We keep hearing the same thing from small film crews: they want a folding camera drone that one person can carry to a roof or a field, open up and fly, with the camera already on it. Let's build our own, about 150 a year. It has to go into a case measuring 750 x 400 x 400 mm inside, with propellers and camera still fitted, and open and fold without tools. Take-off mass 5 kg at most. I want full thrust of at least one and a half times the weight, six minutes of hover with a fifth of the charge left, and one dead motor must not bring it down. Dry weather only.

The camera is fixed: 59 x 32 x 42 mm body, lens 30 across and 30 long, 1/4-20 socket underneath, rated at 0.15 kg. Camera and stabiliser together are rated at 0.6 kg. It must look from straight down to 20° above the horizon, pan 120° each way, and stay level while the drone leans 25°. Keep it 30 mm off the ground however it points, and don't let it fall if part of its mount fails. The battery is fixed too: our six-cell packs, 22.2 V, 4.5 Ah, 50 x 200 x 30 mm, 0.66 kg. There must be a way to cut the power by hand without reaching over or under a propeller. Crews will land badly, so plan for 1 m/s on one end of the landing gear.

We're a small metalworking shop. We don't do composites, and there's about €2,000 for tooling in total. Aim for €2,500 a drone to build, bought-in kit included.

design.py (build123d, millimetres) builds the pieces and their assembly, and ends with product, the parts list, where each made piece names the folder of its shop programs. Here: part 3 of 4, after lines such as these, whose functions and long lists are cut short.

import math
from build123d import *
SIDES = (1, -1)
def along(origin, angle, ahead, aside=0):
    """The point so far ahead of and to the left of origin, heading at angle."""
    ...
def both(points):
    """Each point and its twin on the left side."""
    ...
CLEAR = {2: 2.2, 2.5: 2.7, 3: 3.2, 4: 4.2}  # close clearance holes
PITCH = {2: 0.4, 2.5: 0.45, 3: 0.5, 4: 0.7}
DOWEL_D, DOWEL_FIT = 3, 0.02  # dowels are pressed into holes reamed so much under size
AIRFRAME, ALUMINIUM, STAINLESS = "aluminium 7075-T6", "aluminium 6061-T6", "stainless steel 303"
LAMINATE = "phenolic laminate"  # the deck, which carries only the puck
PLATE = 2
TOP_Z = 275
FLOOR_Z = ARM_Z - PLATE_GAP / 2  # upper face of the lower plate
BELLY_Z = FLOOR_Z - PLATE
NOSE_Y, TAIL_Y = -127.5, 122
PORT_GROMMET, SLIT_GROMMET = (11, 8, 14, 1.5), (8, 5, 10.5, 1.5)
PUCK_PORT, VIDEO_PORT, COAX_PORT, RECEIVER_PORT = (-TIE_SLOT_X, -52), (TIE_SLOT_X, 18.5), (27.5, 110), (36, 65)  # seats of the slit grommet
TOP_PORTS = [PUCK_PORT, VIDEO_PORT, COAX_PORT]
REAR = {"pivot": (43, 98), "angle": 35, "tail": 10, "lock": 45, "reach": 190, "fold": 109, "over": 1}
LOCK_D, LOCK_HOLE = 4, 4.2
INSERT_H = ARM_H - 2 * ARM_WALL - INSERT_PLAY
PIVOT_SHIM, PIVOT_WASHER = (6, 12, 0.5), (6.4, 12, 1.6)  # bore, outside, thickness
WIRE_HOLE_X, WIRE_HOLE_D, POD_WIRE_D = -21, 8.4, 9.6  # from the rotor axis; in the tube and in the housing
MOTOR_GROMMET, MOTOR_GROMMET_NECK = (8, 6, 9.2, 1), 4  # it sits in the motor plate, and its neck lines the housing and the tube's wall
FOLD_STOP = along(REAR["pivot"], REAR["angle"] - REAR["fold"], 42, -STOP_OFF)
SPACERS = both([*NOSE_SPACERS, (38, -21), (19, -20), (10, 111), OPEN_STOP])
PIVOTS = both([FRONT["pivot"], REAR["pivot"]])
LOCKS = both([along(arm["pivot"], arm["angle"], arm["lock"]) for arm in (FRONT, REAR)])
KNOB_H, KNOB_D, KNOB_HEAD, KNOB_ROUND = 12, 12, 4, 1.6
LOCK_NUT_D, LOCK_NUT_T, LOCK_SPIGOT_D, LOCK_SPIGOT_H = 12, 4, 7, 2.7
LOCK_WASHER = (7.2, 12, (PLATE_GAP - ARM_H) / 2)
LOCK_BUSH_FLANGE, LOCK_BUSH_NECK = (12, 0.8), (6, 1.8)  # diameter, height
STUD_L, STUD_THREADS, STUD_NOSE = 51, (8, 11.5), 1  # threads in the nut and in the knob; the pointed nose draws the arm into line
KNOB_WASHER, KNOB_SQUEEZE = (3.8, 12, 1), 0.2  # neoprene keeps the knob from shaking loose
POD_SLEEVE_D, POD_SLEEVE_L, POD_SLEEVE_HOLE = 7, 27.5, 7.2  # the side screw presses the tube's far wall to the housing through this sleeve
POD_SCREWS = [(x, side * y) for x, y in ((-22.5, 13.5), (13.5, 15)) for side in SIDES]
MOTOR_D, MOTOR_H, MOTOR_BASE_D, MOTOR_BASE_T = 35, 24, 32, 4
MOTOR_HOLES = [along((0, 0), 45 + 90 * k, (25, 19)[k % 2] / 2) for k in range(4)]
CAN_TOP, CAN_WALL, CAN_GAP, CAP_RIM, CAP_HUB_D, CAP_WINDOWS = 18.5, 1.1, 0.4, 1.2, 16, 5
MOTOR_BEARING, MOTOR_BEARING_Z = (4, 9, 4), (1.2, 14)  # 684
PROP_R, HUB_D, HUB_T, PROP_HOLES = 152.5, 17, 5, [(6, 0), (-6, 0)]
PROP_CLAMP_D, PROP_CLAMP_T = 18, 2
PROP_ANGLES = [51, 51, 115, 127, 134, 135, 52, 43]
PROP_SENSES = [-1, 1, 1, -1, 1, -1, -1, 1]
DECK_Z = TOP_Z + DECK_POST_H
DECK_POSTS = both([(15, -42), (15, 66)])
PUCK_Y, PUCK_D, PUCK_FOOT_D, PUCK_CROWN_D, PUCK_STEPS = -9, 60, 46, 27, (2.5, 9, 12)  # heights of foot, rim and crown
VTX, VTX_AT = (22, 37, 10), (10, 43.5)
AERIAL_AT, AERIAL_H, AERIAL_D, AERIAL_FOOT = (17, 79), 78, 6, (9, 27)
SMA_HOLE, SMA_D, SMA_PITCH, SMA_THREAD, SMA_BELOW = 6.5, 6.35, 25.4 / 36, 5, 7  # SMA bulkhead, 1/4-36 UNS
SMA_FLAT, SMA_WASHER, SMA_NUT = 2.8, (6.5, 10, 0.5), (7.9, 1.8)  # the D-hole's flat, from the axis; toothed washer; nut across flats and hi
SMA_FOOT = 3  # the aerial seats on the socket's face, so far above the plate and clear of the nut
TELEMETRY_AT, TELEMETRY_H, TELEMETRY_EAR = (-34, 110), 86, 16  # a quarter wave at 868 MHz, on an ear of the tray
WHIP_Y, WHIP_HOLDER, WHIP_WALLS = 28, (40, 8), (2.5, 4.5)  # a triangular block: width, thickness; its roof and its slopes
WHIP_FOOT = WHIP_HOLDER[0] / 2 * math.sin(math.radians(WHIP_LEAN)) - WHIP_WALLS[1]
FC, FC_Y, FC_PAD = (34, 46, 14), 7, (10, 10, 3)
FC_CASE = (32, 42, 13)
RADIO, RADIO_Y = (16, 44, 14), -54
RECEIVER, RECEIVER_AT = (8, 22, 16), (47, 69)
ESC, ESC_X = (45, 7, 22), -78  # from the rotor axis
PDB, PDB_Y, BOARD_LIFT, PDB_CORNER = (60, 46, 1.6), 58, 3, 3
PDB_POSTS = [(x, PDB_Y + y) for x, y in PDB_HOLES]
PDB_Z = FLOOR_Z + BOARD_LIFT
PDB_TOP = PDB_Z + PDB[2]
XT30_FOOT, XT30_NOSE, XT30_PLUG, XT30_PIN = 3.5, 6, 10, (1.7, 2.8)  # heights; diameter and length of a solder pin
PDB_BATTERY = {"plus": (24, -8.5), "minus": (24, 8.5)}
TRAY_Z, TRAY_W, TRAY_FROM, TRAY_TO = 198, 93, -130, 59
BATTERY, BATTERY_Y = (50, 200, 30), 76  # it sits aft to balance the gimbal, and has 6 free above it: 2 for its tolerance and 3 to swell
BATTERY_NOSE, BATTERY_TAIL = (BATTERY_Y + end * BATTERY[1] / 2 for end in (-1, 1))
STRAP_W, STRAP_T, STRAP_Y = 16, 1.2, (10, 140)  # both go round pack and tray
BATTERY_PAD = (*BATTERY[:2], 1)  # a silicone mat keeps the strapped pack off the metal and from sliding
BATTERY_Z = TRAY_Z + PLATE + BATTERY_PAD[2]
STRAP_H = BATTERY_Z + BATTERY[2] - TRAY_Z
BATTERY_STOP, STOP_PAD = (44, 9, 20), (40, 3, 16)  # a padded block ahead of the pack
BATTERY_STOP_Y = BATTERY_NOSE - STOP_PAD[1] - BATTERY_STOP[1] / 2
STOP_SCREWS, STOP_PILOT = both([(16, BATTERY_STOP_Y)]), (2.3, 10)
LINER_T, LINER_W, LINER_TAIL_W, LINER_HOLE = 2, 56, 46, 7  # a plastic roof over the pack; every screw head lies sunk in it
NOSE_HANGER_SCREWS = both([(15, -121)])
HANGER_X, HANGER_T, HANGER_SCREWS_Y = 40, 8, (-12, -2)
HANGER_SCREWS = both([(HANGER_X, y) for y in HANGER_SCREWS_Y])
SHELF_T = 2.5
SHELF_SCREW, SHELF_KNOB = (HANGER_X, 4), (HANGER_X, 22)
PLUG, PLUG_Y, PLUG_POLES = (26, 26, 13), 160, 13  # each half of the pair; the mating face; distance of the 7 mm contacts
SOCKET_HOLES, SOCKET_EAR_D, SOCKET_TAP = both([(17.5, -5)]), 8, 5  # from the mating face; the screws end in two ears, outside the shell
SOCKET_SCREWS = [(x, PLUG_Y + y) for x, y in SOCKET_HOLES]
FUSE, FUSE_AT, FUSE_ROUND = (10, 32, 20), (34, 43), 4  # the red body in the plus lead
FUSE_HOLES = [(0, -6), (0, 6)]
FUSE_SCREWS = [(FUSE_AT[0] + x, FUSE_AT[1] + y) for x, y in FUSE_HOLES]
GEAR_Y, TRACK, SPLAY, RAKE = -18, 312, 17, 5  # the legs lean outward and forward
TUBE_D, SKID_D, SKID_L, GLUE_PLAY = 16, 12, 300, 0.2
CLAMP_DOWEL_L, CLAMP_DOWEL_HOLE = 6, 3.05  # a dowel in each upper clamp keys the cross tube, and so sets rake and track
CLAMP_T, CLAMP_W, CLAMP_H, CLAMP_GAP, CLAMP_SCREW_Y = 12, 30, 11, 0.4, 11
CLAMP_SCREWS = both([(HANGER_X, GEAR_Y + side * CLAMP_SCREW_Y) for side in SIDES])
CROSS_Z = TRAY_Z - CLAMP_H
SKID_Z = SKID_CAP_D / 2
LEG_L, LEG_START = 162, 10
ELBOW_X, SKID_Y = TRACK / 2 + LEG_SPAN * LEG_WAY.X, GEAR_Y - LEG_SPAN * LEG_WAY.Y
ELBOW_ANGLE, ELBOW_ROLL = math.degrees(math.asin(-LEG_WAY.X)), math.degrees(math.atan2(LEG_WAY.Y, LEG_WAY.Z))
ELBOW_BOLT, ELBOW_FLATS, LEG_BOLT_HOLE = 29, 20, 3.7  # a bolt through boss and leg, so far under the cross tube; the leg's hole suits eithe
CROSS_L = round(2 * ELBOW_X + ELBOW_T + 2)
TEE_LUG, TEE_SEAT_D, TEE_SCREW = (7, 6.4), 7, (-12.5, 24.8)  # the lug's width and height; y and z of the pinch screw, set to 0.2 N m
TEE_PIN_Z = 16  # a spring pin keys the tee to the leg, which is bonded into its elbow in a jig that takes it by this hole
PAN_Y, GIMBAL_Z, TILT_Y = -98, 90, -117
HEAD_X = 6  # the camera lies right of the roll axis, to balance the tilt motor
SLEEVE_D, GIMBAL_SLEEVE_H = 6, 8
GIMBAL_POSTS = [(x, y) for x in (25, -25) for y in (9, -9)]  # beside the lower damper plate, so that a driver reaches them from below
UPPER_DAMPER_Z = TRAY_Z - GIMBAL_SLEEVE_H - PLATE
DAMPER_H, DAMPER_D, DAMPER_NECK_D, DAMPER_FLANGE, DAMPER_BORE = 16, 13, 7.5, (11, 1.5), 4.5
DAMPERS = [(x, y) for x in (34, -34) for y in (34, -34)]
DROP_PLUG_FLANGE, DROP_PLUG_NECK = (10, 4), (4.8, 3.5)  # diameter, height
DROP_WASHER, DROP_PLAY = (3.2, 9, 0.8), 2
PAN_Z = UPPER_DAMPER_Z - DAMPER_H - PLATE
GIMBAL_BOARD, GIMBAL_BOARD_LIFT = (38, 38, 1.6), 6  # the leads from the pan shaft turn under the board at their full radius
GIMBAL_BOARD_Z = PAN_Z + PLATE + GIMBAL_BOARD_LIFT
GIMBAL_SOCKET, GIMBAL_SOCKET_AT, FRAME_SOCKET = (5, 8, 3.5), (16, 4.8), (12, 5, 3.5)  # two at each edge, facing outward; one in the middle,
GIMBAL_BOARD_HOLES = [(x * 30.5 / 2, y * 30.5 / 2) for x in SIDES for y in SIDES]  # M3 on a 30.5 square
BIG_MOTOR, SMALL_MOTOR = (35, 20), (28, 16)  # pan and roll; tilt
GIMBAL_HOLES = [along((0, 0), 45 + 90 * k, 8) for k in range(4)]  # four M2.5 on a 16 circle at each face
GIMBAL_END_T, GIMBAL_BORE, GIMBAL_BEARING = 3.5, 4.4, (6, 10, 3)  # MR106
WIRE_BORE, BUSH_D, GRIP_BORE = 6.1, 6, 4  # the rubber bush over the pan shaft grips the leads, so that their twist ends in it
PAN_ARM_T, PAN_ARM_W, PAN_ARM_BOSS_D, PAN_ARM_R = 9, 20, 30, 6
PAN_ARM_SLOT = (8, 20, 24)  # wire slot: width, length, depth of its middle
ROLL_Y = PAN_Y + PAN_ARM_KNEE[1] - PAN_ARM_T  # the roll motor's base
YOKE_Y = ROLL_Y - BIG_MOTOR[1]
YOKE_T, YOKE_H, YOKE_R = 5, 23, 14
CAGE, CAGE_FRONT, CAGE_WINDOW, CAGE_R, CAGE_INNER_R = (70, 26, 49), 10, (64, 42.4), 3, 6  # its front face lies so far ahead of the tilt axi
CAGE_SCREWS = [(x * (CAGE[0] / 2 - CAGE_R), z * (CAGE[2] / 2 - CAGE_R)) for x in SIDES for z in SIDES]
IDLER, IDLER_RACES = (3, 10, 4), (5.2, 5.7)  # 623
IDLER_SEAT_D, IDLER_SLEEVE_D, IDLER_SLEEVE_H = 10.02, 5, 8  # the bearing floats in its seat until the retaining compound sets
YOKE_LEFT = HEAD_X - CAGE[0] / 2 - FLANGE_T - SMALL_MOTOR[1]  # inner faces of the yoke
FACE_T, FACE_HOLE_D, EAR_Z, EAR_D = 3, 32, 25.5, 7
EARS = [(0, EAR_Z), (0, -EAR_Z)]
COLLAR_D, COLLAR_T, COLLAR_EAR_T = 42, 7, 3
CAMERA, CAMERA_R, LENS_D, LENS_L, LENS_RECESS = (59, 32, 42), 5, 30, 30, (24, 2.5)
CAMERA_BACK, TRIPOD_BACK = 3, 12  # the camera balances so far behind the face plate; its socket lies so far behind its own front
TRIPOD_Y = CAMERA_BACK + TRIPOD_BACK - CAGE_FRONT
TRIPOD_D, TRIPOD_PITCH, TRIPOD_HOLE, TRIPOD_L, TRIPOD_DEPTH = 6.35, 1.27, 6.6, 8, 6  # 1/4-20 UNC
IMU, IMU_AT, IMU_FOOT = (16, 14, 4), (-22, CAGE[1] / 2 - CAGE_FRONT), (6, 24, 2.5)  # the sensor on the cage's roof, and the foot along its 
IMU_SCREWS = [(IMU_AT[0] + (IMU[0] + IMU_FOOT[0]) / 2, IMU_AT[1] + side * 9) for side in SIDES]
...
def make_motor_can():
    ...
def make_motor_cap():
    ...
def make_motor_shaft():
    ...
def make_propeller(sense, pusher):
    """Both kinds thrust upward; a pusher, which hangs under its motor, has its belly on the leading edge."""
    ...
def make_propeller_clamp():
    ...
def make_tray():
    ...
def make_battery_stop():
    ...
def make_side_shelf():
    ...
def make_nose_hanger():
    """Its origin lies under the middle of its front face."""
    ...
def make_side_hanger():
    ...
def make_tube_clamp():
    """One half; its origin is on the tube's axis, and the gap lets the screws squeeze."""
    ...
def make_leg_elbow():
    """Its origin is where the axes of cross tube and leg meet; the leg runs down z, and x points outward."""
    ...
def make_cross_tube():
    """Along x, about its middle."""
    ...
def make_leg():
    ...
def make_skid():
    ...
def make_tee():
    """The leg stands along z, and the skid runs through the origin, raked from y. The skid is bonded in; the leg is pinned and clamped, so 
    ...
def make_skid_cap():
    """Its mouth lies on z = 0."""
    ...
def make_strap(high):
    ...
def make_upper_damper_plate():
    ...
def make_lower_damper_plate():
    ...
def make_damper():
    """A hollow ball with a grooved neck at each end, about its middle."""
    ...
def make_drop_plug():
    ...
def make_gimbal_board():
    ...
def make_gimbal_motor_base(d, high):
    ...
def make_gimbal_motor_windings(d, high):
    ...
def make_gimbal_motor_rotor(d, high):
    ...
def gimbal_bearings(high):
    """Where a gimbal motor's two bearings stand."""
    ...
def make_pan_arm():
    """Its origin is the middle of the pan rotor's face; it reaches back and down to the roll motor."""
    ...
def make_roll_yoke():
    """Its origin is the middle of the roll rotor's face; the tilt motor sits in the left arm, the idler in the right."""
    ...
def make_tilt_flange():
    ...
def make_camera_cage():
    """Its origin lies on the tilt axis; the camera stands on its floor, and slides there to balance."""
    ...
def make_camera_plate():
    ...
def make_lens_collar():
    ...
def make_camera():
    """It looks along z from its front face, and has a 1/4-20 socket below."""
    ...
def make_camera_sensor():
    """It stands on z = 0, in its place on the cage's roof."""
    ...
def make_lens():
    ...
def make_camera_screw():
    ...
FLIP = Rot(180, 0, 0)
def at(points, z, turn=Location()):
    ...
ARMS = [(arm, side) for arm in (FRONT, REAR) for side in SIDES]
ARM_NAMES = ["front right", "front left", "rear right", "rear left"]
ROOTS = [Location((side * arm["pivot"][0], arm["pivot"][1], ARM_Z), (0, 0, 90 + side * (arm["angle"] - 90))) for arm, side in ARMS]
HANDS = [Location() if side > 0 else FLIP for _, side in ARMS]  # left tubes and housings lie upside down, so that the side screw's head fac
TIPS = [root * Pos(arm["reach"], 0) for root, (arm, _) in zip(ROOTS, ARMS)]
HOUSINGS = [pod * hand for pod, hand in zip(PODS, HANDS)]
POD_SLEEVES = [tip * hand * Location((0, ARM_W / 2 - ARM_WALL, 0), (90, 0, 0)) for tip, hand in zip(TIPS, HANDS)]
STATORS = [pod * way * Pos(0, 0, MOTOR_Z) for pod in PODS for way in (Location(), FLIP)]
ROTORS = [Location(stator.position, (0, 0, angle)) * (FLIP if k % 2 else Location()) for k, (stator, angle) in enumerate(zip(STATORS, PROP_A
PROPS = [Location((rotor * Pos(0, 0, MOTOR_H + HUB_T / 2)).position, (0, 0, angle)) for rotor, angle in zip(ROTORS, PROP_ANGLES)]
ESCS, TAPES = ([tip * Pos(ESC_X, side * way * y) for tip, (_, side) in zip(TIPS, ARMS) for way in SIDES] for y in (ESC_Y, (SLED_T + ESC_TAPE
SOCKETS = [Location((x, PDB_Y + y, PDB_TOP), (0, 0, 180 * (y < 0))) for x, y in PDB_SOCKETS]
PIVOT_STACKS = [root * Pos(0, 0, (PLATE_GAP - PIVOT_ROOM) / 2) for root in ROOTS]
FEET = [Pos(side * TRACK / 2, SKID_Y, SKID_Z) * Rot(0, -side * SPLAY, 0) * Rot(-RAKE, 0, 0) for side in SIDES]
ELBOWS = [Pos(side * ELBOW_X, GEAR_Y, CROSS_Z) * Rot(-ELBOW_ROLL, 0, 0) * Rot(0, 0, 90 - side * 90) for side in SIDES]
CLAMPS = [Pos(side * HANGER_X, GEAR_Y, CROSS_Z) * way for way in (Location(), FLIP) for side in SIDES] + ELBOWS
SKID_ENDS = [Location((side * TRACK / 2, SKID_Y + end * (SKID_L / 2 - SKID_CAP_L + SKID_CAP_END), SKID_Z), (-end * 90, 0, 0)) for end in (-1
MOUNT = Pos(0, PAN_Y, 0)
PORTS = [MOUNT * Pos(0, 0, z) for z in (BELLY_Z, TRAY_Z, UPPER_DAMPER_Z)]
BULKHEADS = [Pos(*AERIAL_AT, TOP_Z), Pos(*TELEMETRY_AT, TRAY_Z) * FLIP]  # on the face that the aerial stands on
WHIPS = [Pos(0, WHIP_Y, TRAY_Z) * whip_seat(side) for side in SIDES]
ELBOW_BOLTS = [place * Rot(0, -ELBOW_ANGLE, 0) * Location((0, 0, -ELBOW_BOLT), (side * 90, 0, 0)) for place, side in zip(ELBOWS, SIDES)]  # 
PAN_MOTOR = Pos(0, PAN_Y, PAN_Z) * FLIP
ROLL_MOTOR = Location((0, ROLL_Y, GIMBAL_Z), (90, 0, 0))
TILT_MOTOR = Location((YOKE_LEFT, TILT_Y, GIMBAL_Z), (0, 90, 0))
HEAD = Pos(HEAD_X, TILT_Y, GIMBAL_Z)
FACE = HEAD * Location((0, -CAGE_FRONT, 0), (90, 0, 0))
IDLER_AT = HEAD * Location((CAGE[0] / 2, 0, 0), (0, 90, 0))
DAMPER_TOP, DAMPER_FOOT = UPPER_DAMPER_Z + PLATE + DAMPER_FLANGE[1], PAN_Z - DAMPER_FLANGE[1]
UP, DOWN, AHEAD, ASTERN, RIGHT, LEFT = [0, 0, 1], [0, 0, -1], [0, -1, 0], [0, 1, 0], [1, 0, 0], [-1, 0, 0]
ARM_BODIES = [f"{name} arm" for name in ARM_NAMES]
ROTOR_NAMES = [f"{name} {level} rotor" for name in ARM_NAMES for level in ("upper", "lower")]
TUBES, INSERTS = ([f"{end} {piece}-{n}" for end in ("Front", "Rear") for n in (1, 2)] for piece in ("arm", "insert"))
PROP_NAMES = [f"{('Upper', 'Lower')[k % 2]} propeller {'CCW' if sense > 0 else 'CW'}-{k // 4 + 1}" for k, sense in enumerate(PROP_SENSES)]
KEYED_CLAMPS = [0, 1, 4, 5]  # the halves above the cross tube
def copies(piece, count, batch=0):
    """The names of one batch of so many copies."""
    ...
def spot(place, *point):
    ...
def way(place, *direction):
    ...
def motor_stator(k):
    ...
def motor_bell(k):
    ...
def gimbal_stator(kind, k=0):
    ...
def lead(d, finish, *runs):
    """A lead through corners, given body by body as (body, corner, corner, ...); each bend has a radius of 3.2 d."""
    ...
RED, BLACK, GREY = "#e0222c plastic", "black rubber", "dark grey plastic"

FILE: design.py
def gimbal_leads():
    """Round twisted leads, each at its full diameter: three FEP cores of 0.7 to a motor or the camera, four of 0.55 to the sensor. Their 13 cores fill 29% of the pan shaft."""
    three, four, lane = 1.5, 1.35, 0.85
    under, sockets = PAN_Z - BIG_MOTOR[1] - PAN_ARM_T - 7, GIMBAL_BOARD_Z + GIMBAL_BOARD[2] + GIMBAL_SOCKET[2] / 2
    mouth, aside = GIMBAL_SOCKET_AT[0] + GIMBAL_SOCKET[0] / 2, GIMBAL_SOCKET_AT[1]
    slot, back, inside = PAN_Z - BIG_MOTOR[1] - PAN_ARM_SLOT[2], ROLL_Y + PAN_ARM_T + 6, YOKE_Y - YOKE_T - 4
    outside = YOKE_LEFT - YOKE_T - 5.5
    wall, behind, roof = HEAD_X - (CAGE_WINDOW[0] + CAMERA[0]) / 4, TILT_Y + CAGE[1] - CAGE_FRONT + 3, GIMBAL_Z + CAGE[2] / 2 + IMU[2] / 2

    def to_shaft(x, y):
        """From a socket round the board's edge, in under the board, and down into the bush; each lead has an edge of its own."""
        heading, level = math.degrees(math.atan2(y, x)) + 45, GIMBAL_BOARD_Z - 1.3
        corners = ((mouth, aside, sockets), (mouth + 7, aside, sockets), (mouth + 7, -aside, level), (lane, -lane, level))
        return ("frame", *[(*along((0, PAN_Y), heading, ahead, left), z) for ahead, left, z in corners])

    def to_yoke(x, y):
        return [to_shaft(x, y), ("pan", (x, PAN_Y + y, under + y), (x, PAN_Y + 26, slot + y), (x, back + y, slot + y), (x, back + y, GIMBAL_Z - y)), ("roll", (x, inside - x, GIMBAL_Z - y))]

    def to_cage(z):
        return ("roll", (YOKE_LEFT + 21, inside, z), (YOKE_LEFT + 7, inside - 6, z + 14.5), (outside, inside - 16, z + 14.5), (outside, TILT_Y - lane, z))

    pan_y, pan_z = PAN_Y + aside, PAN_Z - 2
    return [
        lead(three, BLACK, ("frame", (-mouth, pan_y, sockets), (-mouth - 10, pan_y, sockets), (-mouth - 10, pan_y, pan_z), (-math.sqrt((BIG_MOTOR[0] / 2) ** 2 - aside**2), pan_y, pan_z))),
        lead(three, BLACK, to_shaft(lane, lane),
             ("pan", (lane, PAN_Y + lane, under + lane), (7, PAN_Y + 18, under), (7, ROLL_Y - 2, GIMBAL_Z + 23), (7, ROLL_Y - 2, GIMBAL_Z + math.sqrt((BIG_MOTOR[0] / 2) ** 2 - 7**2)))),
        lead(three, BLACK, *to_yoke(-lane, lane), ("roll", (YOKE_LEFT + 12, inside, GIMBAL_Z - 3), (YOKE_LEFT + 2, inside - 10, GIMBAL_Z - 3), (YOKE_LEFT + 2, TILT_Y + SMALL_MOTOR[0] / 2 - 0.3, GIMBAL_Z - 3))),
        lead(three, BLACK, *to_yoke(-lane, -lane), to_cage(GIMBAL_Z - lane), ("tilt", (HEAD_X - CAMERA[0] / 2, TILT_Y - lane, GIMBAL_Z - lane))),
        lead(four, GREY, *to_yoke(lane, -lane), to_cage(GIMBAL_Z + lane),
             ("tilt", (wall, TILT_Y - lane, GIMBAL_Z + lane), (wall, behind, GIMBAL_Z + lane), (wall, behind, roof), (HEAD_X + IMU_AT[0], behind, roof), (HEAD_X + IMU_AT[0], TILT_Y + IMU_AT[1] + IMU[1] / 2, roof))),
    ]


def put(names, side=None, travel=40):
    step = {"put": [names] if isinstance(names, str) else names}
    return {**step, "from": side, "travel": travel} if side else step


def arm_steps(n):
    root, steps = ROOTS[n], []
    for k in (2 * n, 2 * n + 1):
        under = way(STATORS[k], 0, 0, -1)
        steps.append({"group": f"plate {k + 1}", "steps": [put(f"Motor plate-{k + 1}"), put(f"Motor grommet-{k + 1}", under)]})
        steps.append({"group": f"motor {k + 1}", "steps": [put(motor_stator(k) + motor_bell(k)), put(f"@plate {k + 1}", under), put(copies("Motor screw", 4, k), under)]})
    inboard, outboard, ahead = way(root, -1, 0, 0), way(root, 1, 0, 0), way(HOUSINGS[n], 0, -1, 0)
    steps.append({"group": f"sled {n + 1}", "steps": [
        put(f"Controller sled-{n + 1}"), *[put(name, way(root, 0, ARMS[n][1] * side, 0)) for piece in ("Controller tape", "Speed controller") for name, side in zip(copies(piece, 2, n), SIDES)]]})
    arm = [put(TUBES[n]), put(INSERTS[n], inboard, 80), put(f"Root grommet-{n + 1}", inboard), put(f"@sled {n + 1}", outboard, 130),
           put(f"Motor housing-{n + 1}", outboard, 60), put(f"Housing sleeve-{n + 1}", ahead), put(f"Housing screw-{n + 1}", ahead, 50)]
    for k, side in zip((2 * n, 2 * n + 1), (UP, DOWN)):
        arm += [put(f"Pivot shim-{k + 1}", side), put(f"@motor {k + 1}", side), put(copies("Motor plate screw", 4, k), side)]
    return [*steps, {"group": ARM_BODIES[n], "steps": arm}]


def leg_steps(n):
    down, right = way(FEET[n], 0, 0, -1), way(FEET[n], 1, 0, 0)
    return {"group": f"leg {n + 1}", "steps": [
        put(f"Leg elbow-{n + 1}"), put(f"Leg-{n + 1}", down), put(f"Leg bolt-{n + 1}", way(ELBOW_BOLTS[n], 0, 0, 1)), put(f"Leg nut-{n + 1}", way(ELBOW_BOLTS[n], 0, 0, -1)),
        put(f"Tee-{n + 1}", down), put(f"Tee pin-{n + 1}", right, 25),
        put(f"Tee nut-{n + 1}", way(FEET[n], -1, 0, 0), 15), put(f"Tee screw-{n + 1}", right, 20),
        put(f"Skid-{n + 1}", AHEAD, SKID_L), put(f"Front skid cap-{n + 1}", AHEAD), put(f"Rear skid cap-{n + 1}", ASTERN)]}


def parked(k, lead_angle):
    """How far a rotor turns until its blades stand at this angle to its arm."""
    arm, side = ARMS[k // 2]
    return PROP_SENSES[k] * (90 + side * (arm["angle"] + lead_angle - 90) - PROP_ANGLES[k]) % 180


def fold_joint(n):
    """The knob comes out first, and the friction pivot keeps the arm where it is put; for a rear arm, the propellers on that side are turned out of each other's way."""
    arm, side = ARMS[n]
    after = {f"{ARM_NAMES[n]} lock": LOCK_TURNS}
    if arm is REAR:
        for k in (2 * n, 2 * n + 1):
            after.update({ROTOR_NAMES[k]: parked(k, -35), ROTOR_NAMES[k - 4]: parked(k - 4, 60)})
    return {"name": f"{ARM_NAMES[n]} fold", "type": "hinge", "on": "frame", "moves": ARM_BODIES[n], "at": spot(ROOTS[n], 0, 0, 0), "axis": [0, 0, -side],
            "range": [-arm["over"], arm["fold"]], "after": after, "holds_by": [f"Pivot spring-{2 * n + 1}", f"Pivot shim-{2 * n + 1}"]}


def tapped(d, *holes, male=False, pitch=None):
    """Threads, each from one point to another."""
    return [{"male": male, "d": d, "pitch": pitch or PITCH[d], "from": list(start), "to": list(end)} for start, end in holes]


def made(name, material, finish, **more):
    return {"folder": name, "material": material, "finish": finish, **more}


def unit(name, material, finish, grams, **more):
    return {"bought": name, "material": material, "finish": finish, "grams": grams, **more}


def gimbal_motor(kind, name, size, grams):
    d, high = size
    return {
        f"{kind} motor base": unit(name, "aluminium", ANODISED, grams * 0.17, threads=tapped(2.5, *[((*p, 0), (*p, GIMBAL_END_T)) for p in GIMBAL_HOLES])),
        f"{kind} motor windings": unit(name, "copper on silicon steel", "copper", grams * 0.32),
        f"{kind} motor bearing": unit(name, "steel", "steel", 1),
        f"{kind} motor rotor": unit(name, "aluminium and steel", ANODISED, grams * 0.46, threads=tapped(2.5, *[((*p, high), (*p, high - GIMBAL_END_T)) for p in GIMBAL_HOLES])),
    }


LOCK_TURNS = 360 * math.ceil((TOP_Z - BELLY_Z + LOCK_NUT_T + 1) / PITCH[4])
DARK, GRAPHITE, ANODISED, RED_ANODISED = "#26262b anodised", "#3a3a40 anodised", "#151518 anodised", "#c8202c anodised"
MOTOR = "brushless outrunner motor 2810, 420 KV, 6S 25 V 15 A, shaft 4"
CAMERA_NAME, AERIAL = "compact camera 12 V 3 W, with lens and 1/4-20 socket", "5.8 GHz rod aerial with SMA plug"
CONNECTOR = "keyed anti-spark connector pair, 150 A, 7 mm contacts, flanged socket with side entry and ribbed plug"
BLACK_SCREWS = {
    "ISO7380 M3x8": ["Top screw", "Belly screw", "Deck screw", "Hanger screw", "Tray screw", "Pan stop screw"], "ISO7380 M3x6": ["Motor screw"], "ISO7380 M3x10": ["Shelf screw"],
    "ISO7380 M3x12": ["Board screw"], "ISO7380 M3x14": ["Controller screw"], "ISO7380 M3x20": ["Gimbal bolt"], "ISO7380 M4x12": ["Shelf bolt"], "ISO7380 M2.5x5": ["Pan base screw"], "ISO7380 M2.5x6": ["Motor plate screw", "Socket screw", "Fuse screw", "Collar screw"],
    "ISO7380 M2.5x8": ["Roll rotor screw", "Tilt base screw", "Tilt rotor screw"], "ISO7380 M2.5x12": ["Pan rotor screw", "Roll base screw"], "ISO4762 M2x8": ["Camera plate screw"],
    "ROD M3x16": ["Post stud"], "ISO10511 M3": ["Board nut", "Gimbal nut", "Controller nut", "Leg nut"], "ISO4032 M2.5": ["Tee nut"], "ISO7380 M3x25": ["Leg bolt"],
    "ISO7380 M3x30": ["Drop bolt"], "TAPPING 2.9x9.5": ["Battery stop screw"], "ISO2338 3x6": ["Clamp dowel"], "ISO2338 3x20": ["Pan pin"], "ISO2338 4x32": ["Roll pin"], "ISO2338 3x14": ["Tilt pin"],
}
BRIGHT_SCREWS = {
    "ISO7380 M4x35": ["Housing screw"], "ISO7380 M3x12": ["Propeller screw"], "ISO7380 M2.5x10": ["Tee screw"],
    "ISO4762 M3x30": ["Clamp screw"], "ISO4762 M3x16": ["Elbow screw", "Idler screw"], "ISO7380 M2.5x5": ["Sensor screw"],
}

if __name__ == "__main__":
    spacer, sleeve, deck_post, tray_post = make_body_spacer(), make_pivot_sleeve(), make_deck_post(), make_tray_post()
    knob, knob_washer, lock_stud, lock_nut = make_knob(), make_ring(*KNOB_WASHER), make_lock_stud(), make_lock_nut()
    front_arm, rear_arm, front_insert, rear_insert, grommet = make_front_arm(), make_rear_arm(), make_front_insert(), make_rear_insert(), make_root_grommet()
    pivot_washer, pivot_shim, pivot_spring = make_ring(*PIVOT_WASHER), make_ring(*PIVOT_SHIM), make_disc_spring()
    lock_washer, lock_bush = make_ring(*LOCK_WASHER), make_flanged_bush(LOCK_HOLE, LOCK_BUSH_FLANGE, LOCK_BUSH_NECK)
    sled, controller_socket, controller_plug = make_controller_sled(), make_controller_socket(), make_controller_plug()
    housing, housing_sleeve, motor_plate, esc = make_motor_housing(), make_housing_sleeve(), make_motor_plate(), make_case(ESC)
    esc_tape, motor_grommet, slit_grommet = make_tape(), make_grommet(*MOTOR_GROMMET, MOTOR_GROMMET_NECK), make_grommet(*SLIT_GROMMET)
    aerial_socket, aerial_washer, aerial_nut, whip_tube = make_aerial_socket(), make_ring(*SMA_WASHER), make_aerial_nut(), make_whip_tube()
    motor_base, windings, can, motor_cap, shaft = make_motor_base(), make_motor_windings(), make_motor_can(), make_motor_cap(), make_motor_shaft()
    motor_bearing, gimbal_bearing = (make_ring(bore + 0.06, outside, high) for bore, outside, high in (MOTOR_BEARING, GIMBAL_BEARING))
    propellers, prop_clamp = {(sense, pusher): make_propeller(sense, pusher) for sense in SIDES for pusher in (0, 1)}, make_propeller_clamp()
    side_hanger, shelf, clamp, elbow, leg, tee, skid, skid_cap = make_side_hanger(), make_side_shelf(), make_tube_clamp(), make_leg_elbow(), make_leg(), make_tee(), make_skid(), make_skid_cap()
    damper, drop_plug, drop_washer, pad = make_damper(), make_drop_plug(), make_ring(*DROP_WASHER), make_case(FC_PAD, 0.3)
    strap, tube_plug, plate_grommet = make_strap(STRAP_H), make_tube_plug(), make_grommet(*PORT_GROMMET)
    clamp_dowel, pan_pin, spring_pin, tapping_screw = make_dowel(DOWEL_D, CLAMP_DOWEL_L), make_dowel(DOWEL_D, PAN_PIN_L), make_spring_pin(), make_tapping_screw()
    big_base, big_windings, big_rotor = make_gimbal_motor_base(*BIG_MOTOR), make_gimbal_motor_windings(*BIG_MOTOR), make_gimbal_motor_rotor(*BIG_MOTOR)
    long_bush, short_bush = (make_ring(GIMBAL_BORE, BUSH_D, high) for high in (PAN_ARM_T, YOKE_T))
    m3 = {length: make_button_screw(3, length) for length in (6, 8, 10, 12, 14, 20, 25, 30)}
    m25 = {length: make_button_screw(2.5, length) for length in (5, 6, 8, 10, 12)}
    m4 = {length: make_button_screw(4, length) for length in (12, 35)}
    cap_m3 = {length: make_cap_screw(3, length) for length in (16, 30)}
    cap_m2, post_stud, nut_m25, nyloc = make_cap_screw(2, 8), make_stud(3, 16), make_nut(2.5), make_nut(3, True)
    board_spacer, controller_spacer, gimbal_sleeve = (make_ring(CLEAR[3], SLEEVE_D, high) for high in (BOARD_LIFT, GIMBAL_BOARD_LIFT, GIMBAL_SLEEVE_H))

    assembly = Compound(children=[
        Pos(0, 0, BELLY_Z) * make_lower_plate(),  # Lower plate-1
        Pos(0, 0, TOP_Z - PLATE) * make_top_plate(),  # Top plate-1
        Pos(0, 0, FLOOR_Z) * make_nose_wall(),  # Nose wall-1
        *[place * plate_grommet for place in PORTS],  # Plate grommet
        *[place * slit_grommet for place in at(TOP_PORTS, TOP_Z - PLATE) + at([RECEIVER_PORT], BELLY_Z)],  # Slit grommet
        Pos(0, 0, BELLY_Z - LINER_T) * make_bay_liner(),  # Bay liner-1
        *[place * spacer for place in at(SPACERS + both([FOLD_STOP]), FLOOR_Z)],  # Body spacer
        *[place * sleeve for place in at(PIVOTS, FLOOR_Z)],  # Pivot sleeve
        *[place * m3[8] for place in at(SPACERS + PIVOTS, TOP_Z)],  # Top screw
        *[place * m3[8] for place in at(SPACERS + PIVOTS, BELLY_Z, FLIP)],  # Belly screw
        *[place * knob for place in at(LOCKS, TOP_Z + KNOB_WASHER[2] - KNOB_SQUEEZE)],  # Lock knob
        *[place * knob_washer for place in at(LOCKS, TOP_Z)],  # Knob washer
        *[place * lock_stud for place in at(LOCKS, BELLY_Z - LOCK_NUT_T)],  # Lock stud
        *[place * lock_nut for place in at(LOCKS, BELLY_Z)],  # Lock nut
        *[place * lock_washer for place in at(LOCKS, FLOOR_Z)],  # Lock washer
        *[place * lock_bush for place in at(LOCKS, TOP_Z - PLATE)],  # Lock bush
        *[place * pivot_washer for place in at(PIVOTS, FLOOR_Z)],  # Pivot washer
        *[place * turn * pivot_spring for place in PIVOT_STACKS for turn in (FLIP, Location())],  # Pivot spring

        *[root * hand * front_arm for root, hand in zip(ROOTS[:2], HANDS)],  # Front arm
        *[root * hand * rear_arm for root, hand in zip(ROOTS[2:], HANDS)],  # Rear arm
        *[root * front_insert for root in ROOTS[:2]],  # Front insert
        *[root * rear_insert for root in ROOTS[2:]],  # Rear insert
        *[root * Location(Plane.YZ.offset(-arm["tail"])) * grommet for root, (arm, _) in zip(ROOTS, ARMS)],  # Root grommet
        *[root * turn * Pos(0, 0, INSERT_H / 2) * pivot_shim for root in ROOTS for turn in (Location(), FLIP)],  # Pivot shim
        *[place * sled for place in TIPS],  # Controller sled
        *[place * esc_tape for place in TAPES],  # Controller tape
        *[place * Pos(0, 0, -ESC[2] / 2) * esc for place in ESCS],  # Speed controller
        *[place * housing for place in HOUSINGS],  # Motor housing
        *[place * housing_sleeve for place in POD_SLEEVES],  # Housing sleeve
        *[place * Pos(0, 0, POD_SLEEVE_L) * m4[35] for place in POD_SLEEVES],  # Housing screw
        *[place * Pos(0, 0, -PLATE) * motor_plate for place in STATORS],  # Motor plate
        *[place * Pos(WIRE_HOLE_X, 0, -PLATE) * motor_grommet for place in STATORS],  # Motor grommet
        *[place * hole * m25[6] for place in STATORS for hole in at(POD_SCREWS, 0)],  # Motor plate screw
        *[place * hole * m3[6] for place in STATORS for hole in at(MOTOR_HOLES, -PLATE, FLIP)],  # Motor screw
        *[place * motor_base for place in STATORS],  # Motor base
        *[place * windings for place in STATORS],  # Motor windings
        *[place * Pos(0, 0, z) * motor_bearing for place in STATORS for z in MOTOR_BEARING_Z],  # Motor bearing
        *[place * can for place in ROTORS],  # Motor can
        *[place * motor_cap for place in ROTORS],  # Motor cap
        *[place * shaft for place in ROTORS],  # Motor shaft
        *[place * propellers[1, 0] for place, sense in zip(PROPS[::2], PROP_SENSES[::2]) if sense > 0],  # Upper propeller CCW
        *[place * propellers[-1, 0] for place, sense in zip(PROPS[::2], PROP_SENSES[::2]) if sense < 0],  # Upper propeller CW
        *[place * propellers[1, 1] for place, sense in zip(PROPS[1::2], PROP_SENSES[1::2]) if sense > 0],  # Lower propeller CCW
        *[place * propellers[-1, 1] for place, sense in zip(PROPS[1::2], PROP_SENSES[1::2]) if sense < 0],  # Lower propeller CW
        *[place * Pos(0, 0, MOTOR_H + HUB_T) * prop_clamp for place in ROTORS],  # Propeller clamp
        *[place * hole * m3[12] for place in ROTORS for hole in at(PROP_HOLES, MOTOR_H + HUB_T + PROP_CLAMP_T)],  # Propeller screw

        Pos(0, PDB_Y, PDB_Z) * make_power_board(),  # Power board-1
        Pos(PDB_BATTERY["plus"][0], PDB_Y, PDB_TOP) * make_lead_grommet(),  # Lead grommet-1
        *[place * controller_socket for place in SOCKETS],  # Controller socket
        *[place * Pos(0, 0, XT30_FOOT) * controller_plug for place in SOCKETS],  # Controller plug
        *[place * board_spacer for place in at(PDB_POSTS, FLOOR_Z)],  # Board spacer
        *[place * m3[12] for place in at(PDB_POSTS, BELLY_Z, FLIP)],  # Board screw
        *[place * nyloc for place in at(PDB_POSTS, PDB_Z + PDB[2])],  # Board nut
        *[Pos(x * (FC_CASE[0] - FC_PAD[0] - 1) / 2, FC_Y + y * (FC_CASE[1] - FC_PAD[1] - 1) / 2, FLOOR_Z) * pad for x in SIDES for y in SIDES],  # Foam pad
        Pos(0, FC_Y, FLOOR_Z + FC_PAD[2]) * make_flight_controller(),  # Flight controller-1
        Pos(0, RADIO_Y, FLOOR_Z) * make_case(RADIO),  # Telemetry radio-1
        Pos(*RECEIVER_AT, BELLY_Z - RECEIVER[2]) * make_case(RECEIVER),  # Receiver-1
        *[place * deck_post for place in at(DECK_POSTS, TOP_Z)],  # Deck post
        Pos(0, 0, DECK_Z) * make_deck(),  # Deck-1
        *[place * m3[8] for place in at(DECK_POSTS, TOP_Z - PLATE, FLIP) + at(DECK_POSTS, DECK_Z + PLATE)],  # Deck screw
        Pos(0, PUCK_Y, DECK_Z + PLATE) * make_puck(),  # Satellite puck-1
        Pos(*VTX_AT, TOP_Z) * make_video_transmitter(),  # Video transmitter-1
        *[place * Pos(0, 0, -PLATE) * aerial_socket for place in BULKHEADS],  # Aerial socket
        *[place * aerial_washer for place in BULKHEADS],  # Aerial washer
        *[place * Pos(0, 0, SMA_WASHER[2]) * aerial_nut for place in BULKHEADS],  # Aerial nut
        BULKHEADS[0] * Pos(0, 0, SMA_FOOT) * make_aerial(AERIAL_H),  # Aerial-1
        BULKHEADS[1] * Pos(0, 0, SMA_FOOT) * make_aerial(TELEMETRY_H),  # Telemetry aerial-1
        Pos(0, WHIP_Y, TRAY_Z) * make_whip_holder(),  # Whip holder-1
        *[place * Pos(0, 0, WHIP_FOOT) * whip_tube for place in WHIPS],  # Whip tube

        Pos(0, 0, TRAY_Z) * make_tray(),  # Tray-1
        Pos(0, NOSE_Y, TRAY_Z + PLATE) * make_nose_hanger(),  # Nose hanger-1
        *[place * side_hanger for place in at(both([(HANGER_X, 0)]), TRAY_Z + PLATE)],  # Side hanger
        *[place * m3[8] for place in at(NOSE_HANGER_SCREWS + HANGER_SCREWS, FLOOR_Z)],  # Hanger screw
        *[place * tray_post for place in at(both([FOLD_STOP]), TRAY_Z + PLATE)],  # Tray post
        *[place * post_stud for place in at(both([FOLD_STOP]), BELLY_Z + PLATE / 2 + 8)],  # Post stud
        *[place * m3[8] for place in at(NOSE_HANGER_SCREWS + both([FOLD_STOP]), TRAY_Z, FLIP)],  # Tray screw
        *[place * shelf for place in (Pos(0, 0, TRAY_Z - SHELF_T), Pos(0, 0, TRAY_Z) * Rot(0, 180, 0))],  # Side shelf
        *[place * m3[10] for place in at(both([SHELF_SCREW]), TRAY_Z - SHELF_T, FLIP)],  # Shelf screw
        *[place * m4[12] for place in at(both([SHELF_KNOB]), TRAY_Z + PLATE)],  # Shelf bolt
        *[place * knob for place in at(both([SHELF_KNOB]), TRAY_Z - SHELF_T, FLIP)],  # Shelf knob
        Pos(0, BATTERY_Y, BATTERY_Z) * make_case(BATTERY, 2),  # Battery-1
        Pos(0, STRAP_Y[0], TRAY_Z + STRAP_H / 2) * strap,  # Front strap-1
        Pos(0, STRAP_Y[1], TRAY_Z + STRAP_H / 2) * strap,  # Rear strap-1
        Pos(0, BATTERY_Y, TRAY_Z + PLATE) * make_case(BATTERY_PAD, 0.3),  # Battery pad-1
        Pos(0, BATTERY_STOP_Y, TRAY_Z + PLATE) * make_battery_stop(),  # Battery stop-1
        Pos(0, BATTERY_NOSE - STOP_PAD[1] / 2, TRAY_Z + PLATE + (BATTERY_STOP[2] - STOP_PAD[2]) / 2) * make_case(STOP_PAD, 0.3),  # Stop pad-1
        *[place * tapping_screw for place in at(STOP_SCREWS, TRAY_Z, FLIP)],  # Battery stop screw
        Pos(*FUSE_AT, BELLY_Z) * make_main_fuse(),  # Main fuse-1
        *[place * m25[6] for place in at(FUSE_SCREWS, FLOOR_Z)],  # Fuse screw
        Pos(0, PLUG_Y, FLOOR_Z) * make_battery_socket(),  # Battery socket-1
        *[place * m25[6] for place in at(SOCKET_SCREWS, BELLY_Z, FLIP)],  # Socket screw
        Pos(0, PLUG_Y, FLOOR_Z) * make_battery_plug(),  # Battery plug-1

        Pos(0, GEAR_Y, CROSS_Z) * make_cross_tube(),  # Cross tube-1
        *[Location((side * CROSS_L / 2, GEAR_Y, CROSS_Z), (0, -side * 90, 0)) * tube_plug for side in SIDES],  # Tube plug
        *[place * clamp for place in CLAMPS],  # Tube clamp
        *[CLAMPS[k] * Pos(0, 0, CLAMP_H - CLAMP_DOWEL_L) * clamp_dowel for k in KEYED_CLAMPS],  # Clamp dowel
        *[place * cap_m3[30] for place in at(CLAMP_SCREWS, CROSS_Z - CLAMP_H, FLIP)],  # Clamp screw

        *[place * Rot(0, -ELBOW_ANGLE, 0) * elbow for place in ELBOWS],  # Leg elbow
        *[place * Pos(0, side * CLAMP_SCREW_Y, CLAMP_H) * cap_m3[16] for place in ELBOWS for side in SIDES],  # Elbow screw
        *[place * Pos(0, 0, LEG_START) * leg for place in FEET],  # Leg
        *[place * Pos(0, 0, ELBOW_FLATS / 2) * m3[25] for place in ELBOW_BOLTS],  # Leg bolt
        *[place * FLIP * Pos(0, 0, ELBOW_FLATS / 2) * nyloc for place in ELBOW_BOLTS],  # Leg nut
        *[place * tee for place in FEET],  # Tee
        *[place * Location((0, 0, TEE_PIN_Z), (0, 90, 0)) * spring_pin for place in FEET],  # Tee pin
        *[place * Location((TEE_LUG[0] / 2, *TEE_SCREW), (0, 90, 0)) * m25[10] for place in FEET],  # Tee screw
        *[place * Location((-TEE_LUG[0] / 2, *TEE_SCREW), (0, -90, 0)) * nut_m25 for place in FEET],  # Tee nut
        *[Location((side * TRACK / 2, SKID_Y + SKID_L / 2, SKID_Z), (90, 0, 0)) * skid for side in SIDES],  # Skid
        *[place * skid_cap for place in SKID_ENDS[:2]],  # Front skid cap
        *[place * skid_cap for place in SKID_ENDS[2:]],  # Rear skid cap

        *[MOUNT * place * gimbal_sleeve for place in at(GIMBAL_POSTS, UPPER_DAMPER_Z + PLATE)],  # Gimbal sleeve
        *[MOUNT * place * m3[20] for place in at(GIMBAL_POSTS, UPPER_DAMPER_Z, FLIP)],  # Gimbal bolt
        *[MOUNT * place * nyloc for place in at(GIMBAL_POSTS, TRAY_Z + PLATE)],  # Gimbal nut
        MOUNT * Pos(0, 0, UPPER_DAMPER_Z) * make_upper_damper_plate(),  # Upper damper plate-1
        *[MOUNT * place * damper for place in at(DAMPERS, UPPER_DAMPER_Z - DAMPER_H / 2)],  # Damper
        *[MOUNT * place * drop_plug for place in at(DAMPERS, DAMPER_TOP, FLIP)],  # Drop plug
        *[MOUNT * place * drop_washer for place in at(DAMPERS, DAMPER_FOOT - DROP_PLAY, FLIP)],  # Drop washer
        *[MOUNT * place * m3[30] for place in at(DAMPERS, DAMPER_FOOT - DROP_PLAY - DROP_WASHER[2], FLIP)],  # Drop bolt
        MOUNT * Pos(0, 0, PAN_Z) * make_lower_damper_plate(),  # Lower damper plate-1
        MOUNT * Pos(0, -PAN_STOP_R, PAN_Z - PAN_POST_H) * make_ring(3, SLEEVE_D, PAN_POST_H),  # Pan stop-1
        MOUNT * Pos(0, -PAN_STOP_R, PAN_Z + PLATE) * m3[8],  # Pan stop screw-1
        *[MOUNT * place * controller_spacer for place in at(GIMBAL_BOARD_HOLES, PAN_Z + PLATE)],  # Controller spacer
        MOUNT * Pos(0, 0, GIMBAL_BOARD_Z) * make_gimbal_board(),  # Gimbal controller-1
        *[MOUNT * place * m3[14] for place in at(GIMBAL_BOARD_HOLES, PAN_Z, FLIP)],  # Controller screw
        *[MOUNT * place * nyloc for place in at(GIMBAL_BOARD_HOLES, GIMBAL_BOARD_Z + GIMBAL_BOARD[2])],  # Controller nut
        *[place * big_base for place in (PAN_MOTOR, ROLL_MOTOR)],  # Gimbal motor base
        *[place * big_windings for place in (PAN_MOTOR, ROLL_MOTOR)],  # Gimbal motor windings
        *[place * seat * gimbal_bearing for place in (PAN_MOTOR, ROLL_MOTOR) for seat in gimbal_bearings(BIG_MOTOR[1])],  # Gimbal motor bearing
        *[place * big_rotor for place in (PAN_MOTOR, ROLL_MOTOR)],  # Gimbal motor rotor
        TILT_MOTOR * make_gimbal_motor_base(*SMALL_MOTOR),  # Tilt motor base-1
        TILT_MOTOR * make_gimbal_motor_windings(*SMALL_MOTOR),  # Tilt motor windings-1
        *[TILT_MOTOR * seat * gimbal_bearing for seat in gimbal_bearings(SMALL_MOTOR[1])],  # Tilt motor bearing
        TILT_MOTOR * make_gimbal_motor_rotor(*SMALL_MOTOR),  # Tilt motor rotor-1
        *[PAN_MOTOR * hole * m25[5] for hole in at(GIMBAL_HOLES, -PLATE, FLIP)],  # Pan base screw
        *[PAN_MOTOR * hole * m25[12] for hole in at(GIMBAL_HOLES, BIG_MOTOR[1] + PAN_ARM_T)],  # Pan rotor screw
        MOUNT * Pos(0, 0, PAN_Z - BIG_MOTOR[1]) * make_pan_arm(),  # Pan arm-1
        *[MOUNT * place * pan_pin for place in at(PAN_PINS, PAN_Z - BIG_MOTOR[1] - PAN_ARM_T)],  # Pan pin
        ROLL_MOTOR * Pos(0, ROLL_PIN_R, -PAN_ARM_T) * make_dowel(*ROLL_PIN),  # Roll pin-1
        *[ROLL_MOTOR * hole * m25[12] for hole in at(GIMBAL_HOLES, -PAN_ARM_T, FLIP)],  # Roll base screw
        *[ROLL_MOTOR * hole * m25[8] for hole in at(GIMBAL_HOLES, BIG_MOTOR[1] + YOKE_T)],  # Roll rotor screw
        Pos(0, YOKE_Y, GIMBAL_Z) * make_roll_yoke(),  # Roll yoke-1
        *[TILT_MOTOR * hole * m25[8] for hole in at(GIMBAL_HOLES, -YOKE_T, FLIP)],  # Tilt base screw
        *[TILT_MOTOR * hole * m25[8] for hole in at(GIMBAL_HOLES, HEAD_X - YOKE_LEFT - CAGE_WINDOW[0] / 2)],  # Tilt rotor screw
        TILT_MOTOR * Pos(0, 0, SMALL_MOTOR[1]) * make_tilt_flange(),  # Tilt flange-1
        HEAD * make_camera_cage(),  # Camera cage-1
        HEAD * Location((CAGE_WINDOW[0] / 2, 0, -TILT_PIN_R), (0, 90, 0)) * make_dowel(DOWEL_D, TILT_PIN_L),  # Tilt pin-1
        *[place * long_bush for place in (PAN_MOTOR * Pos(0, 0, BIG_MOTOR[1]), ROLL_MOTOR * FLIP)],  # Long cable bush
        *[place * short_bush for place in (ROLL_MOTOR * Pos(0, 0, BIG_MOTOR[1]), TILT_MOTOR * FLIP, TILT_MOTOR * Pos(0, 0, SMALL_MOTOR[1]))],  # Short cable bush
        MOUNT * Pos(0, 0, PAN_Z) * make_ring(GRIP_BORE, BUSH_D, PLATE),  # Thin cable bush-1
        IDLER_AT * make_ring(CLEAR[3], IDLER_SLEEVE_D, IDLER_SLEEVE_H),  # Idler sleeve-1
        IDLER_AT * Pos(0, 0, IDLER_SLEEVE_H) * make_ring(IDLER[0], IDLER_RACES[0], IDLER[2]),  # Idler inner ring-1
        IDLER_AT * Pos(0, 0, IDLER_SLEEVE_H) * make_idler_outer_ring(),  # Idler outer ring-1
        IDLER_AT * Pos(0, 0, IDLER_SLEEVE_H + IDLER[2]) * cap_m3[16],  # Idler screw-1
        FACE * Pos(0, 0, -CAMERA_BACK) * make_camera(),  # Camera-1
        FACE * Pos(0, 0, LENS_L - LENS_RECESS[1] - CAMERA_BACK) * make_lens(),  # Lens-1
        HEAD * Pos(0, TRIPOD_Y, -CAGE[2] / 2) * FLIP * make_camera_screw(),  # Camera screw-1
        FACE * make_camera_plate(),  # Camera plate-1
        *[FACE * hole * cap_m2 for hole in at(CAGE_SCREWS, FACE_T)],  # Camera plate screw
        FACE * Pos(0, 0, FACE_T) * make_lens_collar(),  # Lens collar-1
        *[FACE * hole * m25[6] for hole in at(EARS, FACE_T + COLLAR_EAR_T)],  # Collar screw
        HEAD * Pos(0, 0, CAGE[2] / 2) * make_camera_sensor(),  # Camera sensor-1
        *[HEAD * hole * m25[5] for hole in at(IMU_SCREWS, CAGE[2] / 2 + IMU_FOOT[2])],  # Sensor screw
    ])

    product = {
        "name": "Folding coaxial camera quadcopter",
        "yearly": 150,
        "pieces": {
            "Top plate": made("top_plate", AIRFRAME, GRAPHITE),
            "Lower plate": made("lower_plate", AIRFRAME, DARK),
            "Deck": made("deck", LAMINATE, "#3a3a40 plastic"),
            "Tray": made("tray", AIRFRAME, DARK),
            "Side shelf": made("side_shelf", ALUMINIUM, ANODISED),
            "Motor plate": made("motor_plate", ALUMINIUM, DARK),
            "Upper damper plate": made("upper_damper_plate", ALUMINIUM, DARK),
            "Lower damper plate": made("lower_damper_plate", ALUMINIUM, DARK),
            "Front arm": made("front_arm", ALUMINIUM, DARK),
            "Rear arm": made("rear_arm", ALUMINIUM, DARK),
            "Cross tube": made("cross_tube", AIRFRAME, DARK),
            "Leg": made("leg", AIRFRAME, DARK),
            "Skid": made("skid", AIRFRAME, DARK),
            "Front insert": made("front_insert", "PA6-GF30", "black plastic"),
            "Rear insert": made("rear_insert", "PA6-GF30", "black plastic"),
            "Root grommet": made("root_grommet", "rubber EPDM", "black rubber"),
            "Lead grommet": made("lead_grommet", "rubber EPDM", "black rubber"),
            "Nose wall": made("nose_wall", "PA12", "#151518 plastic"),
            "Whip holder": made("whip_holder", "PA12", "#1c1c20 plastic"),
            "Bay liner": made("bay_liner", "ABS V0", "black plastic"),
            "Controller sled": made("controller_sled", "PA12", "#1c1c20 plastic"),
            "Battery stop": made("battery_stop", "PA12", "#1c1c20 plastic"),
            "Front skid cap": made("skid_cap", "rubber EPDM", "black rubber"),
            "Rear skid cap": made("skid_cap", "rubber EPDM", RED),
            "Body spacer": made("body_spacer", ALUMINIUM, ANODISED),
            "Deck post": made("deck_post", ALUMINIUM, ANODISED),
            "Tray post": made("tray_post", ALUMINIUM, ANODISED),
            "Pivot sleeve": made("pivot_sleeve", STAINLESS, "stainless steel"),
            "Lock stud": made("lock_stud", STAINLESS, "stainless steel", threads=tapped(4, ((0, 0, 0), (0, 0, STUD_THREADS[0])), ((0, 0, STUD_L), (0, 0, STUD_L - STUD_THREADS[1])), male=True)),
            "Lock knob": made("knob", ALUMINIUM, RED_ANODISED, threads=tapped(4, ((0, 0, 0), (0, 0, KNOB_H)))),
            "Shelf knob": made("knob", ALUMINIUM, RED_ANODISED, threads=tapped(4, ((0, 0, 0), (0, 0, KNOB_H)))),
            "Lock nut": made("lock_nut", ALUMINIUM, RED_ANODISED, threads=tapped(4, ((0, 0, LOCK_SPIGOT_H), (0, 0, -LOCK_NUT_T)))),
            "Drop plug": made("drop_plug", ALUMINIUM, ANODISED, threads=tapped(3, ((0, 0, DROP_PLUG_NECK[1]), (0, 0, -DROP_PLUG_FLANGE[1])))),
            "Propeller clamp": made("propeller_clamp", ALUMINIUM, "aluminium"),
            "Motor housing": made("motor_housing", ALUMINIUM, ANODISED),
            "Housing sleeve": made("housing_sleeve", ALUMINIUM, ANODISED),
            "Nose hanger": made("nose_hanger", ALUMINIUM, ANODISED),
            "Side hanger": made("side_hanger", ALUMINIUM, ANODISED),
            "Tube clamp": made("tube_clamp", ALUMINIUM, ANODISED),
            "Leg elbow": made("leg_elbow", ALUMINIUM, ANODISED),
            "Tee": made("tee", ALUMINIUM, ANODISED),
            "Pan arm": made("pan_arm", ALUMINIUM, ANODISED),
            "Roll yoke": made("roll_yoke", ALUMINIUM, ANODISED),
            "Camera cage": made("camera_cage", ALUMINIUM, ANODISED),
            "Lens collar": made("lens_collar", ALUMINIUM, ANODISED),
            "Camera plate": made("camera_plate", ALUMINIUM, RED_ANODISED),
            "Tilt flange": made("tilt_flange", ALUMINIUM, RED_ANODISED),
            "Power board": made("power_board", "FR4", "black plastic"),

            "Motor base": unit(MOTOR, "aluminium", ANODISED, 10, threads=tapped(3, *[((*p, 0), (*p, MOTOR_BASE_T)) for p in MOTOR_HOLES])),
            "Motor windings": unit(MOTOR, "copper on silicon steel", "copper", 37),
            "Motor bearing": unit(MOTOR, "steel", "steel", 1),
            "Motor can": unit(MOTOR, "steel and neodymium magnets", "#101012 paint", 27),
            "Motor cap": unit(MOTOR, "aluminium", "aluminium", 6, threads=tapped(3, *[((*p, MOTOR_H), (*p, CAN_TOP + 0.3)) for p in PROP_HOLES])),
            "Motor shaft": unit(MOTOR, "steel", "steel", 3),
            **{f"{level} propeller {hand}": unit(f"carbon {kind} propeller 12 x 4, {hand}", "carbon fibre", "#55555a plastic", 15)
               for level, kind in (("Upper", "tractor"), ("Lower", "pusher")) for hand in ("CW", "CCW")},
            **gimbal_motor("Gimbal", "brushless gimbal motor 2810, hollow shaft, 12 V 1 A", BIG_MOTOR, 70),
            **gimbal_motor("Tilt", "brushless gimbal motor 2206, hollow shaft, 12 V 0.7 A", SMALL_MOTOR, 32),
            "Speed controller": unit("brushless speed controller 25 A, 6S, sleeved", "circuit board", "black plastic", 22),
            "Flight controller": unit("flight controller 5 V 3 W with inertial unit and barometer, cased", "ABS", "#303034 plastic", 38),
            "Satellite puck": unit("satellite receiver and compass 5 V, 60 mm puck", "ASA", "#58585e plastic", 33),
            "Telemetry radio": unit("telemetry radio 868 MHz, 5 V 0.5 W, cased, with a coaxial aerial socket", "ABS", "black plastic", 16),
            "Receiver": unit("radio-control receiver 5 V, 2.4 GHz, with two coaxial aerial leads", "ABS", "#303034 plastic", 7),
            "Video transmitter": unit("video transmitter 5.8 GHz, 12 V 3 W, in a brass shield", "brass", "brass", 20),
            "Aerial": unit(AERIAL, "TPE", "black plastic", 8, threads=tapped(SMA_D, ((0, 0, 0), (0, 0, SMA_THREAD)), pitch=SMA_PITCH)),
            "Telemetry aerial": unit("868 MHz quarter-wave rod aerial with SMA plug", "TPE", "black plastic", 9, threads=tapped(SMA_D, ((0, 0, 0), (0, 0, SMA_THREAD)), pitch=SMA_PITCH)),
            "Whip tube": unit("aerial tube 3.2 x 75 with cap, nylon", "PA6", "black plastic", 0.4),
            "Aerial socket": unit("SMA bulkhead socket with a flat, on a coaxial lead", "brass", "brass", 3, threads=tapped(SMA_D, ((0, 0, 0), (0, 0, PLATE + SMA_FOOT + SMA_THREAD)), male=True, pitch=SMA_PITCH)),
            "Aerial nut": unit("thin panel nut 1/4-36, hexagon 7.9, 1.8 thick, brass", "brass", "brass", 0.39, threads=tapped(SMA_D, ((0, 0, 0), (0, 0, SMA_NUT[1])), pitch=SMA_PITCH)),
            "Aerial washer": unit("toothed lock washer for SMA, 6.5 x 10 x 0.5", "phosphor bronze", "brass", 0.2),
            "Battery": unit("lithium-polymer battery pack 6S, 22.2 V, 4500 mAh, 30 C, 135 A, with thermistor and a cell protection monitor that only warns", "pouch cells", "#1a1a1e plastic", 660),
            "Main fuse": unit("cube fuse 150 A 58 V in its bolt-down holder", "PA6 with brass inserts", "#d8303a plastic", 12, threads=tapped(2.5, *[((*p, 0), (*p, -SOCKET_TAP)) for p in FUSE_HOLES])),
            "Battery socket": unit(CONNECTOR, "PA6 with brass inserts", "black plastic", 12, threads=tapped(2.5, *[((*p, 0), (*p, SOCKET_TAP)) for p in SOCKET_HOLES])),
            "Battery plug": unit(CONNECTOR, "PA6", "black plastic", 12),
            "Controller socket": unit("XT30 upright board socket, 15 A, 30 A peak", "PA6 with brass contacts", "black plastic", 0.8),
            "Controller plug": unit("XT30 lead plug, 15 A, 30 A peak", "PA6 with brass contacts", "black plastic", 0.8),
            **{name: unit("hook-and-loop strap 16 x 250", "fabric", "black fabric", 4, flexible=True) for name in ("Front strap", "Rear strap")},
            "Battery pad": unit("self-adhesive silicone grip mat 200 x 50 x 1", "silicone", "black rubber", 11.5),
            "Stop pad": unit("self-adhesive foam pad 40 x 16 x 3", "foam", "black foam", 0.3),
            "Controller tape": unit("double-sided acrylic foam tape 40 x 18 x 0.4", "foam", "dark grey foam", 0.2),
            "Knob washer": unit("neoprene washer 3.8 x 12 x 1", "rubber CR", "black rubber", 0.1),
            "Foam pad": unit("self-adhesive foam pad 10 x 10 x 3", "foam", "black foam", 0.1),
            "Damper": unit("gimbal damper ball, 16 high, for 7.5 holes and 300 g", "rubber", "black rubber", 1.8),
            "Drop washer": unit("wide washer M3, ISO 7093, 3.2 x 9 x 0.8", "steel", "blackened steel", 0.35),
            "Gimbal controller": unit("three-axis brushless gimbal controller board 8 to 26 V, 1.5 A a motor", "circuit board", "#8c1c22 plastic", 10),
            "Camera sensor": unit("inertial sensor for the gimbal, 5 V, cased", "ABS", "#303034 plastic", 2),
            "Camera": unit(CAMERA_NAME, "PC-ABS", "#101012 plastic", 125, threads=tapped(TRIPOD_D, [(0, y - CAMERA[2] / 2, -TRIPOD_BACK) for y in (0, TRIPOD_DEPTH)], pitch=TRIPOD_PITCH)),
            "Lens": unit(CAMERA_NAME, "glass", "#20242c plastic", 2),
            "Camera screw": unit("camera screw 1/4-20 x 8", "stainless steel", "blackened steel", 4, threads=tapped(TRIPOD_D, ((0, 0, 0), (0, 0, -TRIPOD_L)), male=True, pitch=TRIPOD_PITCH)),
            "Idler inner ring": {"bought": "BEARING 623"},
            "Idler outer ring": {"bought": "BEARING 623"},
            "Long cable bush": unit("cable bush 4.4 x 6 x 9, nylon", "PA6", "black plastic", 0.1),
            "Short cable bush": unit("cable bush 4.4 x 6 x 5, nylon", "PA6", "black plastic", 0.1),
            "Thin cable bush": unit("cable bush 4 x 6 x 2, rubber", "rubber EPDM", "black rubber", 0.04),
            "Plate grommet": unit("rubber grommet, bore 8, for an 11 hole in 2 sheet", "rubber EPDM", "black rubber", 0.4),
            "Slit grommet": unit("slit rubber grommet, bore 5, for an 8 hole in 2 sheet", "rubber EPDM", "black rubber", 0.3),
            "Motor grommet": unit("rubber grommet with a neck of 4, bore 6, for an 8 hole in 2 sheet", "rubber EPDM", "black rubber", 0.25),
            "Tube plug": unit("end plug for round tube 16 x 1.5", "LDPE", "black plastic", 0.7),
            "Idler sleeve": unit("aluminium round spacer M3 x 8, plain, outside 5", "aluminium", ANODISED, 0.4),
            "Gimbal sleeve": unit("aluminium round spacer M3 x 8, plain, outside 6", "aluminium", ANODISED, 0.4),
            "Pan stop": unit("aluminium round spacer M3 x 15, threaded, outside 6", "aluminium", ANODISED, 0.9, threads=tapped(3, ((0, 0, PAN_POST_H), (0, 0, 0)))),
            "Board spacer": unit("round spacer M3 x 3, bore 3.2, outside 6, nylon", "PA6", "black plastic", 0.1),
            "Controller spacer": unit("round spacer M3 x 6, bore 3.2, outside 6, nylon", "PA6", "black plastic", 0.15),
            "Pivot washer": unit("plastic washer M6, 6.4 x 12 x 1.6, nylon", "PA6", "black plastic", 0.15),
            "Pivot shim": unit("shim ring DIN 988, 6 x 12 x 0.5, stainless", "stainless steel", "stainless steel", 0.33),
            "Pivot spring": unit("disc spring DIN 2093 A, 12.5 x 6.2 x 0.7, 660 N", "spring steel 51CrV4", "blackened steel", 0.51, flexible=True),
            "Tee pin": unit("slotted spring pin ISO 8752 3 x 20, heavy duty, 6.32 kN", "spring steel", "blackened steel", 0.66, flexible=True),
            "Lock washer": unit("plastic washer M7, 7.2 x 12 x 1, nylon", "PA6", "black plastic", 0.1),
            "Lock bush": unit("shoulder washer M4, flange 12 x 0.8, neck 6 x 1.8, nylon", "PA6", "black plastic", 0.1),
            **{name: {"bought": size, "finish": finish} for table, finish in ((BLACK_SCREWS, "blackened steel"), (BRIGHT_SCREWS, "stainless steel")) for size, names in table.items() for name in names},
        },
        "bodies": {
            "frame": ["Lower plate-1"],
            **{body: [TUBES[n], INSERTS[n], *motor_stator(2 * n), *motor_stator(2 * n + 1),
                      *[copy for piece, count in (("Root grommet", 1), ("Pivot shim", 2), ("Controller sled", 1), ("Controller tape", 2), ("Speed controller", 2), ("Motor housing", 1), ("Housing sleeve", 1),
                                                  ("Housing screw", 1), ("Motor plate", 2), ("Motor grommet", 2), ("Motor plate screw", 8), ("Motor screw", 8)) for copy in copies(piece, count, n)]] for n, body in enumerate(ARM_BODIES)},
            **{f"{name} knob": [f"Lock knob-{n + 1}", f"Lock stud-{n + 1}", f"Knob washer-{n + 1}"] for n, name in enumerate(ARM_NAMES)},
            **{name: [*motor_bell(k), PROP_NAMES[k], f"Propeller clamp-{k + 1}", *copies("Propeller screw", 2, k)] for k, name in enumerate(ROTOR_NAMES)},
            "pan": ["Pan arm-1", "Gimbal motor rotor-1", *copies("Pan rotor screw", 4), *gimbal_stator("Gimbal", 1), *copies("Roll base screw", 4), *copies("Long cable bush", 2),
                    *copies("Pan pin", 2), "Roll pin-1"],
            "roll": ["Roll yoke-1", "Gimbal motor rotor-2", *copies("Roll rotor screw", 4), *gimbal_stator("Tilt"), *copies("Tilt base screw", 4), "Idler outer ring-1",
                     *copies("Short cable bush", 2)],
            "tilt": ["Camera cage-1", "Tilt pin-1", "Short cable bush-3", "Tilt motor rotor-1", "Tilt flange-1", *copies("Tilt rotor screw", 4), "Idler sleeve-1", "Idler inner ring-1", "Idler screw-1", "Camera-1", "Lens-1",
                     "Camera screw-1", "Camera plate-1", *copies("Camera plate screw", 4), "Lens collar-1", *copies("Collar screw", 2), "Camera sensor-1", *copies("Sensor screw", 2)],
        },
        "joins": [
            *[[copy, TUBES[n], "glue"] for n in range(4) for copy in (INSERTS[n], f"Root grommet-{n + 1}")],
            *[[copy, INSERTS[n], "glue"] for n in range(4) for copy in copies("Pivot shim", 2, n)],
            *[[copy, "Top plate-1", "glue"] for copy in copies("Lock bush", 4)],
            *[[f"Lock stud-{n}", f"Lock knob-{n}", "glue"] for n in (1, 2, 3, 4)],  # screwed in with high-strength thread-locker
            *[[f"Knob washer-{n}", f"Lock stud-{n}", "press"] for n in (1, 2, 3, 4)],
            *[[copy, "Lower plate-1", "glue"] for copy in (*copies("Lock nut", 4), *copies("Lock washer", 4), "Nose wall-1")],
            ["Lead grommet-1", "Power board-1", "glue"],
            *[[copy, plate, "snap"] for copy, plate in zip(copies("Plate grommet", 3), ("Lower plate-1", "Tray-1", "Upper damper plate-1"))],
            *[[copy, plate, "snap"] for copy, plate in zip(copies("Slit grommet", 4), (*["Top plate-1"] * len(TOP_PORTS), "Lower plate-1"))],
            *[[f"Motor grommet-{n}", f"Motor plate-{n}", "snap"] for n in range(1, 9)],
            *[[copy, "Whip holder-1", "glue"] for copy in copies("Whip tube", 2)],
